Subject: Hole punch pliers for the jewellery bench

Hello,

We supply jewellers and leather workers. They drill small rivet holes in finished sheet, and the drill wanders or snatches the work. We would like parallel pliers that punch the hole instead, in one hand, while the other hand holds the piece. We expect to sell 10,000 a year, at a middle price.

The tool should make a 1.5 mm hole, within 0.1 mm, in soft silver, copper and brass up to 1.0 mm thick, and in leather and thin plastic of the same thickness. The hole should need no more than a light rub to clean up. In 1.0 mm soft copper the squeeze near the ends of the handles must stay under 300 N. Brass may take more. The jaws must stay parallel within 1 degree through the whole stroke.

Users work to a scribed mark and must be able to see it as they line up. They need to reach 15 mm in from the edge of the sheet, with at least 4 mm of clear opening to slide work in. On release the tool should push the sheet off and open by itself. Closing it empty should take no more than 30 N.

It lives in a tool roll with 180 mm pockets, open or shut, and should weigh no more than 200 g. It is used indoors, with damp hands.

We want 20,000 holes from it. Anything that wears out sooner must be replaceable by the user with ordinary hand tools.

Regards,
Purchasing

# The design

**What the brief means in numbers**

Cutting force is hole edge × thickness × shear strength. Soft copper needs π × 1.5 × 1.0 × 200 MPa = 0.95 kN. Soft brass, at about 300 MPa, needs 1.4 kN. With the force that strips the sheet added, I size the load path for 1.5 kN at the nose.

**Keeping the pin square without losing leverage**

1. *Jaws carried by the handles, not part of them.* With one plain pivot, the jaws are 1 mm apart when the pin meets the sheet. To keep that within 1°, the punch must stand 57 mm ahead of the pivot. In a 180 mm tool the hand is then about 100 mm behind it, which gives 1.75:1 and 540 N in copper. So two crossing handles drive two separate jaws. Each jaw turns on a screw in one handle, and its slotted tail runs on a guide pin in the other.

2. *A slot at the tail.* The distance from screw to guide pin grows from 30.3 mm open to 36.5 mm shut, so a second fixed pivot would lock the tool. The screws stand 20.7 mm from the main rivet and the guide pins 21.6 mm. Over the stroke, the height between screw and guide changes by only 0.07 mm, or 0.11° per jaw.

3. *Leverage.* Shut, the screws are 18.3 mm ahead of the rivet and a hand near the grip ends is about 84 mm behind it: 84 / 18.3 = 4.6:1. The punch can sit 24.2 mm ahead of the screw without changing this ratio. The cheeks begin 6.4 mm ahead of the screw, which leaves at least 17.8 mm of reach.

**Handles that pass through each other**

4. *Two cheeks on each handle.* Single lapped plates would be simpler, but the screw carries 1.5 × (1 + 24.2 / 36.5) = 2.5 kN. On one plate, 5.3 mm off the jaw's centre, that is a 13 N m twist. Each handle is therefore a channel of 1.5 mm C45, with the jaw between its cheeks. The channel also houses the jaw tail and the return spring.

5. *One handle steps out.* The outer handle's cheeks step out 1.6 mm round the rivet, which leaves 0.1 mm a side over the flat inner handle. The steps have 2.25 mm inside radii, 1.5 times the thickness. At the rivet hole each cheek sees about 250 MPa in plain bending.

6. *Joints that cannot pinch.* Screws and guide pins clamp the cheeks on hardened bushes 9.02 mm long. The jaws are 9.00 mm thick and stay free. The main rivet has a shoulder that holds the outer cheeks apart. Removable thread lock holds the nuts on the jaw screws: with the screws peened over, a worn die edge would end the tool.

**Jaws, pin and die**

7. *Jaws.* They are 42CrMo4, 73 mm long. The die jaw is hardened to 52 HRC for its cutting edge and the punch jaw to 44 HRC. The most loaded section is the 2.6 mm outer prong of the slot: 1.0 kN at 6.1 mm gives about 600 MPa. A hollow in each face clears the main rivet by 0.4 mm when shut. Behind it a 2 mm land meets its twin and stops the stroke with the faces 5.15 mm apart.

8. *Punch.* A separate O1 pin, 1.48 mm at the tip and 60 HRC, screws in from the back of the nose under an M3 lock nut. It stands 5.5 mm proud, so it enters the die by 0.35 mm. The cut loads it to 1400 / 1.72 mm² = 810 MPa.

9. *Die.* The hole is 1.60 mm, 0.06 mm a side, with a 1.2 mm land. It then opens to 3 mm so that slugs fall out.

**Getting the sheet off the pin**

10. *A leaf on the punch jaw.* Its window, 5.8 × 4.8 mm, shows the mark round the pin. Bent 2.6 mm as the pin breaks through, a plain 0.8 mm leaf gives about 30 N, 3% of the copper cut, where 5 to 10% is usual. A plain 1.2 mm leaf is stiff enough, but bent 2.9 mm with the jaws shut on 1 mm sheet it reaches about 1,390 MPa at its root. Tapering from 1.4 to 0.9 mm spreads the bend: about 30 N/mm, and roughly 900 MPa by the same sum.

11. *Return springs.* One 1 mm wire extension spring lies in each channel, between the jaw's tail and a tab lanced from the grip. Each pulls 2.3 N/mm × 9.9 mm = 23 N open and 34 N shut, so the tool never goes slack.

**Making 10,000 a year**

- Handles: blanked, pressed to a channel, trimmed and pierced after forming so that the holes line up, hardened, chrome plated, honed. Both are honed in one fixture to match their pivots. The grip pattern is embossed only 0.27 mm deep.
- Jaws: forged, which saves milling the outline from solid. Then milled, drilled, reamed, hardened in oil, and ground on sides and pivot, located from the nose hole.
- Bushes: turned, hardened, ground to length within 0.004 mm.
- Rivet, guide pins, jaw screws: cold headed in 23MnB4 and nickel plated. The rivet and screw shanks are ground.
- Punch pin: turned, hardened, with tip and pilot ground in one holding.
- Stripper: stamped and bent from spring steel, tapped, hardened and tempered, then ground to its taper.
- Springs: coiled in stainless 304.
- Bought: thin M5 nuts, M3 nut, M2.5 × 12 cap screw.

**Assembly**

1. Pass the inner handle between the outer cheeks, then set the main rivet.
2. Rivet a guide pin through a guide bush in each handle.
3. Put a pivot bush in each jaw, slide the jaws in tail first, and fit the jaw screws from opposite sides.
4. Put removable thread lock on the screws and tighten the nuts to 2 N m.
5. Hook in the springs.
6. Slide in the stripper and screw it from the back with thread lock.
7. Screw in the punch, set its depth and lock it. Close slowly to check that it enters freely, then punch a test strip.

**Check against the brief**

The model that follows still has the solid jaws. They must change as said below before it is released.

- Hole 1.5 ± 0.1 mm: met in metal, 1.48 mm at the pin. To be tested in leather and plastic, which can close up behind it.
- Clean edge: to be tested. The clearance is 0.06 mm a side as drawn, but a drilled die can run large and give 0.09 mm, so it must be reamed.
- Under 300 N in copper: to be tested. I expect about 270 N near the grip ends (207 N for the cut, 26 N for leaf and springs, the rest estimated friction). Held 60 mm behind the rivet, it needs over 300 N. Brass at 1.0 mm needs over 300 N even near the ends.
- Parallel within 1°: met as drawn. Geometry gives 0.23° and slot play 0.19°. I estimate 0.7° at worst on the stop, if both guide bushes are set off centre. The other 0.3°, 0.19 mm in all, must cover the heights of slots and guide holes, which still need tolerances.
- Sight of the mark: met, but only at a slant, under the nose and through the window: from the front, at about 47° to 58° to the sheet.
- 15 mm reach: met, at least 17.8 mm.
- 4 mm opening: met, 6.2 mm between leaf and die.
- Strips and reopens: to be tested. The leaf gives about 80 N as the pin breaks through, and the springs stay stretched.
- 30 N empty: met near the grip ends, 22 N before friction and about 25 N with it. Held 60 mm behind the rivet, it takes about 35 N, a miss that needs softer springs.
- 180 mm pocket: met in length, 140 mm open and 154 mm shut. No latch holds it shut, so it lies open, 120 mm wide. The buyer has to be asked if the pockets take that; if not, it needs a latch.
- 200 g: missed, about 220 g. The solid jaws are about 100 g of it. Hollows forged into their sides and backs must take out at least 25 g, which leaves about 195 g, and the jaws' strength then has to be worked out again.
- 20,000 holes: to be tested. The leaf may last only 8,000 strokes shut hard on 1 mm sheet.
- Replaceable wear parts: met for the leaf, held by one cap screw. Not shown for the punch, which can lean (see below), or the die. The jaw screws undo, so the user can change the die jaw with a screwdriver, a spanner and pliers to unhook its spring, and refit it with fresh thread lock. Lengthwise, a spare jaw can move the hole by 0.010 mm through the place of its pivot and 0.005 mm through the size of its bore. The screw in its cheeks and the bush on the screw are clamped afresh, and at the limits of their fits can shift by 0.036 mm and at least 0.028 mm: at least 0.079 mm in all, against 0.06 mm of clearance. The old jaw may already have used up most of that, so these fits must be made closer, and a spare jaw then tested with the punch.
- Damp hands: handles are plated. Missed elsewhere: jaws, punch and leaf are bare steel and need oil, until a protective finish is chosen.
- Middle price: not costed. Parts and labour have to be priced.

Other weak spots:

- The grips stand 120 mm apart when open, which is wide for a small hand. This stays open: the jaws open 2.2 mm more than asked, so a smaller handle angle has to be worked out.
- The punch is centred by only 0.7 mm of plain seat, so it can lean: 0.01 mm of play there moves the tip up to 0.09 mm, unless the thread holds it. Lengthwise tolerances, all taken the worst way, also exceed the die clearance. Every tool is therefore tried on its own pin, but the seat must still be lengthened and those tolerances tightened.
- The channel mouth and the spring tab are bent tighter than the cheek steps. They need fully annealed strip and a crack check on the first pressings.
- I estimate 860 MPa at the outer handle's front step under full load, still to be tested. Standard quenched and tempered C45 yields at about 490 MPa, so a higher hardness must be set and fatigue worked out first.

design.py (build123d, millimetres) builds the pieces and their assembly, and ends with product, the parts list, where each made piece names the folder of its shop programs. Its other words: bodies: what moves as one, the first standing still; joins: how the copies of a body hold; joints: a tree, each at 0 in the pose drawn; stops: copies that meet at the end of a range; loops: pins that close a linkage; followers: pushed along until they touch; springs: their two ends; order: each copy with the way it comes from, and how far; show: about six seconds of the product at work; stands: false if it is held, hung or bolted down; set: formed after fitting; along: threaded on before the wire is fixed; limbs: a latch, tab or flap that bends as part of its piece; yearly: how many are made in a year; spec: the ratings, loads, sizes and flows of such a product; tolerances: datums, sizes and fits that matter, by piece.

FILE: design.py
import math
from functools import cache

from build123d import *


# Jaws: origin on the jaw screw, x toward the tail, y toward the back.
JAW_T, JAW_CHAMFER = 9, 0.7
FACE, BACK = -7.2, 6.8
NOSE_X, NOSE_BACK, STEP_X, STEP_TOP, TAPER_X = -28.6, -3.1, -19.7, -0.3, -2
STEP_R = 0.5
RELIEF_X, RELIEF_R, STOP_X = 15.2, 5, (22.7, 24.7)  # the face passes the main rivet and rises to a land, the closing stop
TAIL_FACE, TAIL_X, PRONG_X, TAIL_END = -4.8, 38.9, 42.4, 44.5
JAW_BORE, SLOT_W = 7, 4.7  # the bore and the slot for the bushes
HOOK_X, HOOK_D = 42.2, 2  # the hole for the spring
PUNCH_X, SLUG_D, SEAT_MOUTH = -24.2, 3, 3.3
SEAT_D, SEAT_TAP = 2.45, 3  # the punch's seat is tapped from the back, past the punch's thread, and plain toward the face
DIE_D, DIE_LAND, DIE_PLAY = 1.6, 1.2, 0.06  # the play is for each side of the 1.5 mm punch
DRILL_POINT = 118

# Handles: origin on the main rivet, x along the grip, y toward its back.
# Screws and guide pins clamp the cheeks on bushes, ground SIDE_PLAY longer than the jaw at each end, so no jaw is pinched.
# Each jaw lies between the cheeks of both handles, and so keeps them in line; NEST_PLAY only lets them pass each other.
SHEET, SIDE_PLAY, NEST_PLAY = 1.5, 0.01, 0.1
CHEEK = JAW_T / 2 + SIDE_PLAY + SHEET
OPEN = 48
EYE, EYE_R, GUIDE = (-20.6, 2.2), 6.4, (21.6, -0.6)
# The channel: x, height of its crown, half width, depth of its round back.
CHANNEL = [(23, 8.4, CHEEK, 2.4), (34, 6, 6.8, 5.2), (45, 3.4, 7.6, 6.8), (56, 0.4, 8.1, 7.8), (67, -3.3, 8.5, 8.6),
           (78, -7.9, 8.8, 9.3), (89, -13.8, 8.9, 10), (100, -21.9, 8.8, 10.8), (111, -34, 7.6, 11.8)]
MOUTH, FRONT, FOOT = CHANNEL[0][0], -30, -48
EYE_ENDS, NECK = (45, 225), (-12.3, 6.7)
CHEEK_EDGE = [(-5, 9.5), (3, 10), (15, 8.3), (MOUTH, 6)]
RIM = [(-20.5, -5.3), (-13, -7.6), (-2, -9.3), (10, -9.1), (28, -7.9), (42, -8.7), (58, -11.6), (76, -16.8), (92, -23.1), (104, -29)]
CROWN_FRONT, MOUTH_R, TIP = (26, 9), 3, (109, -30.8)
JOGGLE, JOGGLE_R = SHEET + NEST_PLAY, 1.5 * SHEET
JOGGLE_FRONT, JOGGLE_REAR, JOGGLE_SLANT, JOGGLE_TOP = -16.6, 18.4, 15, 12
TAB = [(87.7, -12.5), (88.7, -19.3), (91.9, -22.1)]
TAB_W, TAB_R, TAB_END_R = 3, 2.25, 1.2
LANCE_X, LANCE_W = (88, 95), 3.4
RINGS, RING_START, RING_PITCH, RING_TURN = 8, 15, 8, 50
GRIP_R, TAB_RING, RING_D, CROWN_RING_D, BEAD_R, RING_DEPTH, LINE_DEPTH = 8.5, 7, 3.1, 2.3, 0.5, 0.27, 0.15
DASH, RAY, RAY_TURN, RAY_LEAN = 2.4, 3, 24, 58

# Pins and screws: origin under the head, shank toward -z; steps are (diameter, length).
HEAD_R = 0.5
PIVOT_HOLE, GUIDE_HOLE, PLAY, GUIDE_PLAY = 6, 3, 0.02, 0.1  # plays on the diameter
MAIN_RIVET = [(8.2, 2.5), (PIVOT_HOLE - PLAY, 2 * (CHEEK + JOGGLE) - SHEET), (5, SHEET), (8.2, 1.8)]
GUIDE_PIN = [(5.4, 1.3), (GUIDE_HOLE - GUIDE_PLAY, 2 * CHEEK), (4.8, 1.1)]
SCREW_D, SCREW_HEAD, SCREW_END, SCREW_SLOT, SLOT_TURN = 5, (7.6, 3.3, 1.2), (4, 1.6, 0.7), (1, 1.5), -15  # domes: diameter, height, rim; the nut passes over the end
PIVOT_BUSH, GUIDE_BUSH = (JAW_BORE - PLAY, SCREW_D), (SLOT_W - GUIDE_PLAY, GUIDE_HOLE)  # outside and bore
BUSH_L, BUSH_CHAMFER = JAW_T + 2 * SIDE_PLAY, 0.3
M5_NUT, M5_PITCH = (8, 2.5), 0.8  # ISO 4035 thin nut, M5
SCREW_PLAIN = 2 * CHEEK - M5_PITCH - 0.1  # both cheeks bear on the plain shank; the thread runs out short of the nut
SCREW_NECK = (SCREW_D - 0.65 * M5_PITCH, M5_PITCH)
M3_NUT, M3, M3_PITCH = (5.5, 2.4), 3, 0.5  # ISO 4032 nut, M3
PUNCH_D, PUNCH_OUT, PUNCH_HEAD, PUNCH_CHAMFER = DIE_D - 2 * DIE_PLAY, 5.5, (4.2, 1.9), 0.3
PUNCH_NECK, PUNCH_SLOT, PUNCH_ROOT_R = (2.3, 1), (1, 0.8), 5
PUNCH_ENGAGED, PUNCH_PILOT = 2, (SEAT_D - 0.01, 1.7)  # the pilot is ground with the tip, passes the M3 nut, and centres the tip in the seat
PUNCH_THREAD = M3_NUT[1] + PUNCH_ENGAGED
PUNCH_TIP = PUNCH_OUT + NOSE_BACK - FACE - PUNCH_ENGAGED - PUNCH_PILOT[1]
PUNCH_ROOT = math.sqrt(PUNCH_ROOT_R**2 - (PUNCH_ROOT_R - (PUNCH_PILOT[0] - PUNCH_D) / 2) ** 2)
HOLES = [(EYE, SCREW_D, SCREW_D), (GUIDE, GUIDE_HOLE, GUIDE_HOLE)]
INNER_HOLES, OUTER_HOLES = (HOLES + [((0, 0), PIVOT_HOLE, d)] for d in (PIVOT_HOLE, MAIN_RIVET[2][0]))

# Stripper, in the jaw's coordinates. It tapers toward its tip, so that its whole length shares the bend.
LEAF_EDGE, LEAF_W, LEAF_R, LEAF_BEND_X, LEAF_ANGLE, LEAF_L = 0.8, 8.8, 6, 1.6, 11.5, 27.8
LEAF_T, LEAF_BEVEL = 1.4, 0.6  # its back is thicker than its edges
LEAF_TIP, LEAF_TAPER = 0.9, 0.9  # the thickness at the tip, and the angle of the ground back
WINDOW, WINDOW_AT = (5.8, 4.8), 23.2
LEAF_END, LEAF_SCREW_X = 12, 7  # the root is tapped for a screw from the jaw's back
CAP_D, CAP_PITCH, CAP_L, CAP_HEAD, CAP_CHAMFER, CAP_KEY = 2.5, 0.45, 12, (4.5, 2.5), 0.2, (2, 1.4)  # ISO 4762 M2.5 x 12
CAP_HOLE, CAP_BORE = 2.7, (5, 3.7)
CAPACITY, ENTRY = 1, 0.35  # the thickest sheet, and how far the punch enters the die

# Springs.
WIRE, COIL_D, COILS = 1, 6.3, 25.25
FREE_L = 50
LOOP_R = (COIL_D - WIRE) / 2
TAB_SEAT = (87.9, -18.3)

# The linkage, open. The near half is the far half turned over about x.
MID = CHEEK + JOGGLE + MAIN_RIVET[0][1]
FAR, NEAR = Pos(0, 0, MID), Pos(0, 0, MID) * Rot(180, 0, 0)
SWING = Rot(0, 0, OPEN)
EYE_AT, GUIDE_AT = (Vector(p).rotate(Axis.Z, OPEN) for p in (EYE, GUIDE))
JAW = Pos(EYE_AT.X, -EYE_AT.Y)
SLOT_X, SLOT_Y = GUIDE_AT.X - EYE_AT.X + GUIDE_PLAY / 2, GUIDE_AT.Y + EYE_AT.Y
SHUT_GAP = PUNCH_OUT - ENTRY
STOP_Y = FACE - SHUT_GAP / 2
RAMP_X = STOP_X[1] + math.sqrt(RELIEF_R**2 - (RELIEF_R - TAIL_FACE + STOP_Y) ** 2)
JAW_SIDE = [(NOSE_X, FACE), (RELIEF_X, FACE), (STOP_X[0], STOP_Y), (STOP_X[1], STOP_Y), (RAMP_X, TAIL_FACE), (TAIL_X, TAIL_FACE),
            (PRONG_X, SLOT_Y - SLOT_W / 2), (TAIL_END, SLOT_Y + SLOT_W / 2), (TAIL_END, BACK), (TAPER_X, BACK), (STEP_X, STEP_TOP)]
HOLLOWS = (1, 3)  # the sides of that outline which are arcs
LEAF_SWING = LEAF_ANGLE - math.degrees(math.asin((SHUT_GAP - CAPACITY - LEAF_T) / LEAF_L))
STROKE = 2 * math.degrees(math.asin(-EYE_AT.Y / EYE_AT.length) - math.asin(-STOP_Y / EYE_AT.length))
PRONG_T = BACK - SLOT_Y - SLOT_W / 2
FRONT_LOOP = JAW.position + Vector(HOOK_X + HOOK_D / 2 + math.sqrt((LOOP_R - WIRE / 2) ** 2 - (PRONG_T / 2) ** 2), BACK - PRONG_T / 2)
REAR_LOOP = Vector(TAB_SEAT).rotate(Axis.Z, OPEN)
SPRING_WAY = (REAR_LOOP - FRONT_LOOP).normalized()
SPRING_L = (REAR_LOOP - FRONT_LOOP).length + 2 * LOOP_R
SPRING = Plane(FRONT_LOOP - SPRING_WAY * LOOP_R, SPRING_WAY.rotate(Axis.Z, -90), SPRING_WAY).location


def jaw():
    """What both jaws share: the outline, the pivot, the open slot for the guide bush and the hole for the spring."""
    with BuildPart() as part:
        with BuildSketch() as side:
            with BuildLine():
                corners = [*JAW_SIDE, (STEP_X, NOSE_BACK), (NOSE_X, NOSE_BACK), JAW_SIDE[0]]
                for i, ends in enumerate(zip(corners, corners[1:])):
                    RadiusArc(*ends, RELIEF_R) if i in HOLLOWS else Line(*ends)
            make_face()
            fillet(side.vertices().sort_by_distance((STEP_X, NOSE_BACK))[0], STEP_R)
            with Locations((TAIL_END, SLOT_Y)):
                SlotCenterToCenter(2 * (TAIL_END - SLOT_X), SLOT_W, mode=Mode.SUBTRACT)
        extrude(amount=JAW_T / 2, both=True)
        with BuildSketch(Plane.YZ), Locations((BACK, JAW_T / 2), (BACK, -JAW_T / 2)):
            RegularPolygon(JAW_CHAMFER, 4)
        extrude(amount=TAIL_END, both=True, mode=Mode.SUBTRACT)
        Hole(JAW_BORE / 2)
        with Locations(Location((HOOK_X, BACK), (90, 0, 0))):
            Hole(HOOK_D / 2, BACK - SLOT_Y)
    return part.part


def make_punch_jaw():
    with BuildPart() as part:
        add(jaw())
        with Locations(Plane.XZ.offset(-FACE) * Pos(PUNCH_X, 0)):
            CounterSinkHole(SEAT_D / 2, SEAT_MOUTH / 2, NOSE_BACK - FACE, 90)
        with Locations(Plane.ZX.offset(NOSE_BACK) * Pos(0, PUNCH_X)):
            Hole(M3 / 2, SEAT_TAP)
        with Locations(Plane.ZX.offset(BACK) * Pos(0, LEAF_SCREW_X)):
            CounterBoreHole(CAP_HOLE / 2, CAP_BORE[0] / 2, CAP_BORE[1])
    return part.part


def make_die_jaw():
    with BuildPart() as part:
        add(jaw())
        with Locations(Plane.ZX.offset(NOSE_BACK) * Pos(0, PUNCH_X)):
            Hole(DIE_D / 2, NOSE_BACK - FACE)
        with BuildSketch():
            cone = (SLUG_D - DIE_D) / 2 / math.tan(math.radians(DRILL_POINT / 2))
            with Locations((PUNCH_X, FACE + DIE_LAND)):
                Polygon((0, 0), (DIE_D / 2, 0), (SLUG_D / 2, cone), (SLUG_D / 2, JAW_T), (0, JAW_T), align=None)
        revolve(axis=Axis((PUNCH_X, 0, 0), (0, 1, 0)), mode=Mode.SUBTRACT)
    return part.part


@cache
def crown():
    return Edge.make_spline([Vector(x, y) for x, y, *_ in CHANNEL])


@cache
def form(inset):
    """All that the channel and its cheeks wrap, inset from their outside."""
    with BuildPart() as part:
        for x, y, half, depth in CHANNEL:
            sink = inset / crown().tangent_at(Vector(x, y)).X
            w, d, base = half - inset, depth - sink, y - depth
            with BuildSketch(Plane.YZ.offset(x)):
                with BuildLine():
                    Bezier((base, w), (base + d * 4 / 3, w), (base + d * 4 / 3, -w), (base, -w))
                    Polyline((base, -w), (FOOT, -w), (FOOT, w), (base, w))
                make_face()
        loft()
        extrude(part.faces().sort_by(Axis.X)[0], (MOUTH - FRONT) / math.cos(math.radians(25)), dir=Vector(-1, 0, 0).rotate(Axis.Z, -25))
    return part.part


def bulge(inset):
    """The outer handle's cheeks step out by one sheet, to pass over the inner handle's."""
    r1, r2, low = JOGGLE_R + inset, JOGGLE_R + SHEET - inset, CHEEK - inset
    turn = math.degrees(math.acos(1 - JOGGLE / (r1 + r2)))
    with BuildSketch() as section:
        with BuildLine():
            up = JernArc((0, low), (1, 0), r1, turn)
            over = JernArc(up @ 1, up % 1, r2, -turn)
            Polyline(over @ 1, (60, low + JOGGLE), (60, 0))
            Line((0, 0), (0, low))
            mirror(about=Plane.XZ)
        make_face()
    with BuildPart() as part:
        extrude(Plane.XZ.offset(inset - JOGGLE_TOP) * Pos(JOGGLE_FRONT, 0) * section.sketch, JOGGLE_TOP - FOOT, dir=(0, -1, 0))
        extrude(Pos(JOGGLE_REAR, 0) * Rot(0, 0, 180 + JOGGLE_SLANT) * (Plane.XZ * section.sketch), 60, both=True, mode=Mode.INTERSECT)
    return part.part


def handle_outline():
    """The side of a handle, to which the pressing is trimmed."""
    with BuildSketch() as side:
        with BuildLine():
            eye = CenterArc(EYE, EYE_R, EYE_ENDS[0], EYE_ENDS[1] - EYE_ENDS[0])
            neck = TangentArc(eye @ 0, NECK, tangent=-(eye % 0))
            edge = Spline(NECK, *CHEEK_EDGE, tangents=(neck % 1, (1, -0.32)), tangent_scalars=(1, 1))
            rim = Spline(eye @ 1, *RIM, tangents=(eye % 1, (1, -0.53)), tangent_scalars=(1, 1))
            tip = TangentArc(rim @ 1, TIP, tangent=rim % 1)
            Polyline(edge @ 1, CROWN_FRONT, (TIP[0], CROWN_FRONT[1]), TIP)
        make_face()
        fillet(side.vertices().sort_by_distance(CHEEK_EDGE[-1])[0], MOUTH_R)
    return side.sketch


def spot(along, turn):
    """The tangent plane of the grip, so far along its crown and so many degrees round it."""
    at, way = crown().position_at(along, PositionMode.LENGTH), crown().tangent_at(along, PositionMode.LENGTH)
    out = way.rotate(Axis.Z, 90)
    ray = Axis(at - out * GRIP_R, out.rotate(Axis((0, 0, 0), way), turn))
    point, normal = max(form(0).find_intersection_points(ray), key=lambda hit: (hit[0] - ray.position).dot(ray.direction))
    return Plane(point, way - normal * way.dot(normal), normal)


@cache
def embossed():
    """The outer form with the grip's pattern sunk into it: three rows of rings, joined by short lines."""
    rings, lines = [], []
    for i in range(RINGS + 1):
        along = RING_START + i * RING_PITCH
        if i != TAB_RING:
            rings.append((spot(along, 0), CROWN_RING_D))
        for side in (1, -1) if i < RINGS else ():
            rings.append((spot(along + RING_PITCH / 2, side * RING_TURN), RING_D))
            lines += [(spot(along + RING_PITCH * k / 4, side * RAY_TURN), RAY, side * lean) for k, lean in ((1, RAY_LEAN), (3, -RAY_LEAN))]
            if i % 2 == 0:
                lines.append((spot(along + RING_PITCH, side * RING_TURN), DASH, 0))
    marks = [plane.offset(BEAD_R - RING_DEPTH) * Torus(d / 2, BEAD_R) for plane, d in rings]
    marks += [plane.offset(BEAD_R - LINE_DEPTH) * Rot(0, 0, lean) * Rot(0, 90, 0) * Cylinder(BEAD_R, length) for plane, length, lean in lines]
    with BuildPart() as part:
        add(form(0))
        add(marks, mode=Mode.SUBTRACT)
    return part.part


def lance():
    """The slot that the tab leaves in the back of the grip."""
    with BuildPart() as part:
        with BuildSketch(Plane.XZ), Locations((sum(LANCE_X) / 2, 0)):
            slot = Rectangle(LANCE_X[1] - LANCE_X[0], LANCE_W)
            fillet(slot.vertices().group_by(Axis.X)[-1], TAB_END_R)
        extrude(amount=-FOOT)
    return part.part


def tab():
    """The hook for the spring, bent in from that slot."""
    with BuildPart() as part:
        with BuildLine() as path:
            FilletPolyline(*TAB, radius=TAB_R)
        with BuildSketch(Plane(path.line @ 0, (0, 0, 1), path.line % 0)):
            Rectangle(TAB_W, SHEET)
        sweep()
        fillet(part.faces().sort_by_distance(TAB[-1])[0].edges().sort_by(SortBy.LENGTH)[:2], TAB_END_R)
        add(form(RING_DEPTH), mode=Mode.INTERSECT)
    return part.part


def handle(outside, inside, holes):
    """A handle between two forms, with holes (place, diameter on the heads' side, diameter opposite) through its cheeks."""
    with BuildPart() as part:
        extrude(handle_outline(), MID, both=True)
        add(outside, mode=Mode.INTERSECT)
        add(inside, mode=Mode.SUBTRACT)
        for side, way in ((1, -1), (2, 1)):
            with BuildSketch():
                for hole in holes:
                    with Locations(hole[0]):
                        Circle(hole[side] / 2)
            extrude(amount=way * MID, mode=Mode.SUBTRACT)
        add(lance(), mode=Mode.SUBTRACT)
        add(tab())
    return part.part


def make_inner_handle():
    return handle(embossed(), form(SHEET), INNER_HOLES)


def make_outer_handle():
    return handle(embossed() + bulge(0), form(SHEET) + bulge(SHEET), OUTER_HOLES)


def stack(top, steps):
    """A round piece of steps (diameter, length), from the height top downward."""
    with BuildPart() as part:
        for d, length in steps:
            with Locations((0, 0, top)):
                Cylinder(d / 2, length, align=(Align.CENTER, Align.CENTER, Align.MAX))
            top -= length
    return part.part


def rivet(steps):
    """A rivet of steps, from its head to its set head."""
    with BuildPart() as part:
        add(stack(steps[0][1], steps))
        rims = part.edges().filter_by(GeomType.CIRCLE).sort_by(Axis.Z)
        fillet([rims[0], rims[-1]], HEAD_R)
    return part.part


def make_main_rivet():
    return rivet(MAIN_RIVET)


def make_guide_pin():
    return rivet(GUIDE_PIN)


def bush(outside, bore):
    with BuildPart() as part:
        Cylinder(outside / 2, BUSH_L)
        chamfer(part.edges().filter_by(GeomType.CIRCLE), BUSH_CHAMFER)
        Hole(bore / 2)
    return part.part


def make_pivot_bush():
    return bush(*PIVOT_BUSH)


def make_guide_bush():
    return bush(*GUIDE_BUSH)


def dome(d, high, rim):
    with BuildPart() as part:
        with BuildSketch(Plane.XZ):
            with BuildLine():
                TangentArc((0, high), (d / 2, rim), tangent=(1, 0))
                Polyline((d / 2, rim), (d / 2, 0), (0, 0), (0, high))
            make_face()
        revolve()
    return part.part


def jaw_screw(end):
    """A slotted dome screw with that end past the nut."""
    length = 2 * CHEEK + M5_NUT[1]
    with BuildPart() as part:
        add(dome(*SCREW_HEAD))
        add(stack(0, [(SCREW_D - PLAY, SCREW_PLAIN), SCREW_NECK, (SCREW_D, length - SCREW_PLAIN - SCREW_NECK[1])]))
        add(Pos(0, 0, -length) * Rot(180, 0, 0) * end)
        with Locations((0, 0, SCREW_HEAD[1])):
            Box(2 * SCREW_HEAD[0], SCREW_SLOT[0], 2 * SCREW_SLOT[1], mode=Mode.SUBTRACT)
    return part.part


def make_jaw_screw():
    return jaw_screw(dome(*SCREW_END))


def make_punch_pin():
    """The M3 shank sets the depth; the slot takes a screwdriver."""
    with BuildPart() as part:
        add(stack(PUNCH_HEAD[1], [PUNCH_HEAD, PUNCH_NECK, (M3, PUNCH_THREAD), PUNCH_PILOT, (PUNCH_D, PUNCH_TIP)]))
        with BuildSketch(Plane.XZ * Pos(0, -PUNCH_NECK[1] - PUNCH_THREAD - PUNCH_PILOT[1])):
            with BuildLine():
                root = TangentArc((PUNCH_D / 2, -PUNCH_ROOT), (PUNCH_PILOT[0] / 2, 0), tangent=(0, 1))
                Polyline(root @ 1, (0, 0), (0, -PUNCH_ROOT), root @ 0)
            make_face()
        revolve()
        chamfer(part.edges().sort_by(Axis.Z)[-1], PUNCH_CHAMFER)
        with Locations((0, 0, PUNCH_HEAD[1])):
            Box(2 * PUNCH_HEAD[0], PUNCH_SLOT[0], 2 * PUNCH_SLOT[1], mode=Mode.SUBTRACT)
    return part.part


def make_stripper():
    with BuildPart() as part:
        with BuildSketch():
            with BuildLine():
                root = Line((LEAF_END, FACE), (LEAF_BEND_X, FACE))
                bend = JernArc(root @ 1, root % 1, LEAF_R + LEAF_T, LEAF_ANGLE)
                leaf = PolarLine(bend @ 1, LEAF_L, 180 + LEAF_ANGLE)
                offset(amount=LEAF_T, side=Side.LEFT, kind=Kind.INTERSECTION)
            make_face()
            with Locations(Pos(leaf @ 1) * Rot(0, 0, LEAF_ANGLE) * Pos(0, LEAF_TIP - LEAF_T) * Rot(0, 0, LEAF_TAPER)):
                Rectangle(4 * LEAF_L, LEAF_T, align=(Align.CENTER, Align.MIN), mode=Mode.SUBTRACT)
        extrude(amount=LEAF_W / 2, both=True)
        with BuildSketch(Plane(leaf @ (WINDOW_AT / LEAF_L), leaf % 0, (leaf % 0).rotate(Axis.Z, 90))):
            SlotOverall(*WINDOW)
        with BuildSketch(Plane.XZ.offset(-FACE)), Locations((LEAF_SCREW_X, 0)):
            Circle(CAP_D / 2)
        extrude(amount=LEAF_T, mode=Mode.SUBTRACT)
        with BuildSketch(Plane(leaf @ 1, (0, 0, 1), -(leaf % 1))), Locations((LEAF_W / 2, 0), (-LEAF_W / 2, 0)):
            Polygon((LEAF_BEVEL, 0), (0, LEAF_T - LEAF_EDGE), (-LEAF_BEVEL, 0), (0, -LEAF_T), align=None)
        extrude(amount=2 * LEAF_L, mode=Mode.SUBTRACT)
    return part.part


def make_spring():
    """The room that the spring takes, from the end of one loop to the end of the other."""
    with BuildPart() as part:
        with BuildSketch():
            Circle(COIL_D / 2)
            Circle(COIL_D / 2 - WIRE, mode=Mode.SUBTRACT)
        extrude(amount=SPRING_L)
    return part.part


def nut(d, flats, high):
    with BuildPart() as part:
        with BuildSketch():
            RegularPolygon(flats / 2, 6, major_radius=False)
            Circle(d / 2, mode=Mode.SUBTRACT)
        extrude(amount=high)
        with BuildSketch(Plane.XZ):
            Polygon((0, 0), (flats / 2, 0), (flats / 2 + high * 0.85, high / 2), (flats / 2, high), (0, high), align=None)
        revolve(mode=Mode.INTERSECT)
    return part.part

def make_jaw_nut():
    return nut(SCREW_D, *M5_NUT)


def make_punch_nut():
    return nut(M3, *M3_NUT)


def make_stripper_screw():
    with BuildPart() as part:
        add(stack(CAP_HEAD[1], [CAP_HEAD, (CAP_D, CAP_L)]))
        chamfer(part.edges().sort_by(Axis.Z)[-1], CAP_CHAMFER)
        with BuildSketch(Plane.XY.offset(CAP_HEAD[1])):
            RegularPolygon(CAP_KEY[0] / 2, 6, major_radius=False)
        extrude(amount=-CAP_KEY[1], mode=Mode.SUBTRACT)
    return part.part

if __name__ == "__main__":
    under, outward = Rot(180, 0, 0), Rot(-90, 0, 0)
    guide_pin, screw, screw_nut, spring = make_guide_pin(), make_jaw_screw(), make_jaw_nut(), make_spring()
    assembly = Compound(children=[
        NEAR * JAW * make_die_jaw(),  # Die jaw-1
        FAR * JAW * make_punch_jaw(),  # Punch jaw-1
        FAR * SWING * make_inner_handle(),  # Inner handle-1
        NEAR * SWING * make_outer_handle(),  # Outer handle-1
        FAR * Pos(0, 0, CHEEK + JOGGLE) * make_main_rivet(),  # Main rivet-1
        *[half * Pos(GUIDE_AT) * under * Pos(0, 0, CHEEK) * guide_pin for half in (FAR, NEAR)],  # Guide pin
        *[half * Pos(GUIDE_AT) * make_guide_bush() for half in (FAR, NEAR)],  # Guide bush
        *[half * Pos(EYE_AT) * make_pivot_bush() for half in (FAR, NEAR)],  # Pivot bush
        *[half * Pos(EYE_AT) * under * Pos(0, 0, CHEEK) * Rot(0, 0, SLOT_TURN) * screw for half in (FAR, NEAR)],  # Jaw screw
        *[half * Pos(EYE_AT) * Pos(0, 0, CHEEK) * screw_nut for half in (FAR, NEAR)],  # Jaw nut
        FAR * JAW * Pos(PUNCH_X, NOSE_BACK + M3_NUT[1] + PUNCH_NECK[1]) * outward * make_punch_pin(),  # Punch pin-1
        FAR * JAW * Pos(PUNCH_X, NOSE_BACK) * outward * make_punch_nut(),  # Punch nut-1
        FAR * JAW * make_stripper(),  # Stripper-1
        FAR * JAW * Pos(LEAF_SCREW_X, BACK - CAP_BORE[1]) * outward * make_stripper_screw(),  # Stripper screw-1
        *[half * SPRING * spring for half in (FAR, NEAR)],  # Spring
    ])


def at(half, point):
    return list((half * Pos(point)).position)


X, Y, Z = [1, 0, 0], [0, 1, 0], [0, 0, 1]
product = {
    "name": "Parallel-action hole punch pliers",
    "yearly": 10000,
    "pieces": {
        "Die jaw": {"folder": "die_jaw", "material": "alloy steel 42CrMo4", "finish": "steel"},
        "Punch jaw": {"folder": "punch_jaw", "material": "alloy steel 42CrMo4", "finish": "steel",
                      "threads": [{"male": False, "d": M3, "pitch": M3_PITCH, "from": [PUNCH_X, NOSE_BACK - SEAT_TAP, 0], "to": [PUNCH_X, NOSE_BACK, 0]}]},
        "Inner handle": {"folder": "inner_handle", "material": "steel C45", "finish": "chrome"},
        "Outer handle": {"folder": "outer_handle", "material": "steel C45", "finish": "chrome"},
        "Main rivet": {"folder": "main_rivet", "material": "bolt steel 23MnB4", "finish": "nickel", "set": True},
        "Guide pin": {"folder": "guide_pin", "material": "bolt steel 23MnB4", "finish": "nickel", "set": True},
        # Thread lock holds the jaw screws, so that the die jaw can be changed
        "Jaw screw": {"folder": "jaw_screw", "material": "bolt steel 23MnB4", "finish": "nickel",
                      "threads": [{"male": True, "d": SCREW_D, "pitch": M5_PITCH, "from": [0, 0, -SCREW_PLAIN - SCREW_NECK[1]], "to": [0, 0, -2 * CHEEK - M5_NUT[1]]}]},
        "Guide bush": {"folder": "guide_bush", "material": "steel C45", "finish": "steel"},
        "Pivot bush": {"folder": "pivot_bush", "material": "steel C45", "finish": "steel"},
        # Only tip and pilot stay at 60 HRC: head and thread are tempered back to 40
        "Punch pin": {"folder": "punch_pin", "material": "tool steel O1", "finish": "steel",
                      "threads": [{"male": True, "d": M3, "pitch": M3_PITCH, "from": [0, 0, -PUNCH_NECK[1]], "to": [0, 0, -PUNCH_NECK[1] - PUNCH_THREAD]}]},
        "Stripper": {"folder": "stripper", "material": "spring steel", "finish": "steel",
                     "threads": [{"male": False, "d": CAP_D, "pitch": CAP_PITCH, "from": [LEAF_SCREW_X, FACE, 0], "to": [LEAF_SCREW_X, FACE - LEAF_T, 0]}]},
        "Spring": {"folder": "spring", "material": "stainless steel 304", "finish": "stainless steel"},
        "Jaw nut": {"bought": "ISO4035 M5", "finish": "zinc steel"},
        "Punch nut": {"bought": "ISO4032 M3", "finish": "zinc steel"},
        "Stripper screw": {"bought": "ISO4762 M2.5x12"},  # it goes in with thread lock
    },
    "bodies": {
        "inner handle": ["Inner handle-1", "Guide pin-1", "Guide bush-1", "Pivot bush-1", "Jaw screw-1", "Jaw nut-1", "Spring-1"],
        "outer handle": ["Outer handle-1", "Main rivet-1", "Guide pin-2", "Guide bush-2", "Pivot bush-2", "Jaw screw-2", "Jaw nut-2", "Spring-2"],
        "die jaw": ["Die jaw-1"],
        "punch jaw": ["Punch jaw-1", "Punch pin-1", "Punch nut-1", "Stripper-1", "Stripper screw-1"],
    },
    "joins": [["Main rivet-1", "Outer handle-1", "stake"], ["Guide pin-1", "Inner handle-1", "stake"], ["Guide pin-2", "Outer handle-1", "stake"]],
    "joints": [
        {"name": "squeeze", "type": "hinge", "on": "inner handle", "moves": "outer handle", "at": [0, 0, MID], "axis": Z, "range": [0, STROKE]},
        {"name": "die pivot", "type": "hinge", "on": "inner handle", "moves": "die jaw", "at": at(FAR, EYE_AT), "axis": Z},
        {"name": "punch pivot", "type": "hinge", "on": "outer handle", "moves": "punch jaw", "at": at(NEAR, EYE_AT), "axis": Z},
    ],
    "loops": [{"between": ["punch jaw", "inner handle"], "type": "slot", "at": at(FAR, GUIDE_AT), "axis": Z, "along": X},
              {"between": ["die jaw", "outer handle"], "type": "slot", "at": at(NEAR, GUIDE_AT), "axis": Z, "along": X}],
    "stops": [{"joint": "squeeze", "at": 0, "between": ["Guide bush-1", "Punch jaw-1"]},
              {"joint": "squeeze", "at": 0, "between": ["Guide bush-2", "Die jaw-1"]},
              {"joint": "squeeze", "at": STROKE, "between": ["Punch jaw-1", "Die jaw-1"]}],
    "limbs": [{"name": "leaf", "of": "Stripper-1", "box": [[NOSE_X, 3 * FACE, -JAW_T], [LEAF_BEND_X, FACE, JAW_T]],
               "at": at(FAR * JAW, (LEAF_BEND_X, FACE - LEAF_T / 2)), "axis": [0, 0, -1], "range": [0, LEAF_SWING]}],
    "followers": [{"joint": "leaf", "between": ["leaf", "Die jaw-1"], "toward": -1}],
    "springs": [{"copy": f"Spring-{i}", "from": [jaw_body, at(half * SPRING, (0, 0, 0))], "to": [grip, at(half * SPRING, (0, 0, SPRING_L))]}
                for i, half, jaw_body, grip in ((1, FAR, "punch jaw", "inner handle"), (2, NEAR, "die jaw", "outer handle"))],
    "order": [
        {"put": ["Outer handle-1"]},
        {"put": ["Inner handle-1"], "from": [1, 1, 0], "travel": 60},
        {"put": ["Main rivet-1"], "from": Z, "travel": 25},
        {"put": ["Guide bush-1"], "from": [1, -1, 0], "travel": 20},
        {"put": ["Guide pin-1"], "from": [0, 0, -1], "travel": 25},
        {"put": ["Guide bush-2"], "from": [1, 1, 0], "travel": 20},
        {"put": ["Guide pin-2"], "from": Z, "travel": 25},
        {"group": "die jaw", "steps": [{"put": ["Die jaw-1"]}, {"put": ["Pivot bush-1"], "from": Z, "travel": 15}]},
        {"put": ["@die jaw"], "from": [-1, 0, 0], "travel": 60},
        {"put": ["Jaw screw-1"], "from": [0, 0, -1], "travel": 25},
        {"put": ["Jaw nut-1"], "from": Z, "travel": 10},
        {"group": "punch jaw", "steps": [{"put": ["Punch jaw-1"]}, {"put": ["Pivot bush-2"], "from": Z, "travel": 15}]},
        {"put": ["@punch jaw"], "from": [-1, 0, 0], "travel": 60},
        {"put": ["Jaw screw-2"], "from": Z, "travel": 25},
        {"put": ["Jaw nut-2"], "from": [0, 0, -1], "travel": 10},
        {"put": ["Spring-1"], "from": [1, -1, 0], "travel": 20},
        {"put": ["Spring-2"], "from": [1, 1, 0], "travel": 20},
        # Stripper and punch go in last, so both can be changed in the finished pliers.
        {"put": ["Stripper-1"], "from": [-1, 0, 0], "travel": 50},
        {"put": ["Stripper screw-1"], "from": Y, "travel": 20},
        {"group": "punch", "steps": [{"put": ["Punch pin-1"]}, {"put": ["Punch nut-1"], "from": [0, -1, 0], "travel": 15}]},
        {"put": ["@punch"], "from": Y, "travel": 15},
    ],
    "show": [{"move": {"squeeze": angle}, "seconds": 1.5} for angle in (STROKE, 0, STROKE, 0)],
    "stands": False,
    "tolerances": {
        **{name: {"features": [{"at": [d / 2, 0, -CHEEK], "size": "h6"}]} for name, d in (("Main rivet", MAIN_RIVET[1][0]), ("Jaw screw", SCREW_D - PLAY))},
        **{name: {"datums": [[bore / 2 + 0.2, 0, -BUSH_L / 2]], "features": [{"at": [bore / 2 + 0.2, 0, BUSH_L / 2], "place": 0.004}]}
           for name, (_, bore) in (("Pivot bush", PIVOT_BUSH), ("Guide bush", GUIDE_BUSH))},
        # The hardened jaw is held by the hole in its nose while its pivot and both sides are ground.
        **{name: {"datums": [[0, BACK - 2, JAW_T / 2], [PUNCH_X + d / 2, FACE + DIE_LAND * 0.75, 0], [STEP_X, FACE, 0]],
                  "features": [{"at": [0, BACK - 2, -JAW_T / 2], "place": 0.004}, {"at": [0, 0, 0], "d": JAW_BORE, "size": "H6", "position": 0.01},
                               *seat]}
           for name, d, seat in (("Die jaw", DIE_D, []), ("Punch jaw", SEAT_D, [{"at": [PUNCH_X, FACE + 1, 0], "d": SEAT_D, "size": [0, 0.02]}]))},
        # Both handles are honed in the same fixture, so their eyes stand equally far from the main rivet.
        **{name: {"datums": [[PIVOT_HOLE / 2, 0, SHEET / 2 - CHEEK - step]],
                  "features": [{"at": [*EYE, SHEET / 2 - CHEEK], "d": SCREW_D, "size": "H6", "position": 0.02}]}
           for name, step in (("Inner handle", 0), ("Outer handle", JOGGLE))},
    },
    "spec": {"size": [140, None, None], "loads": [{"joint": "squeeze", "newtons": 300}]},
}
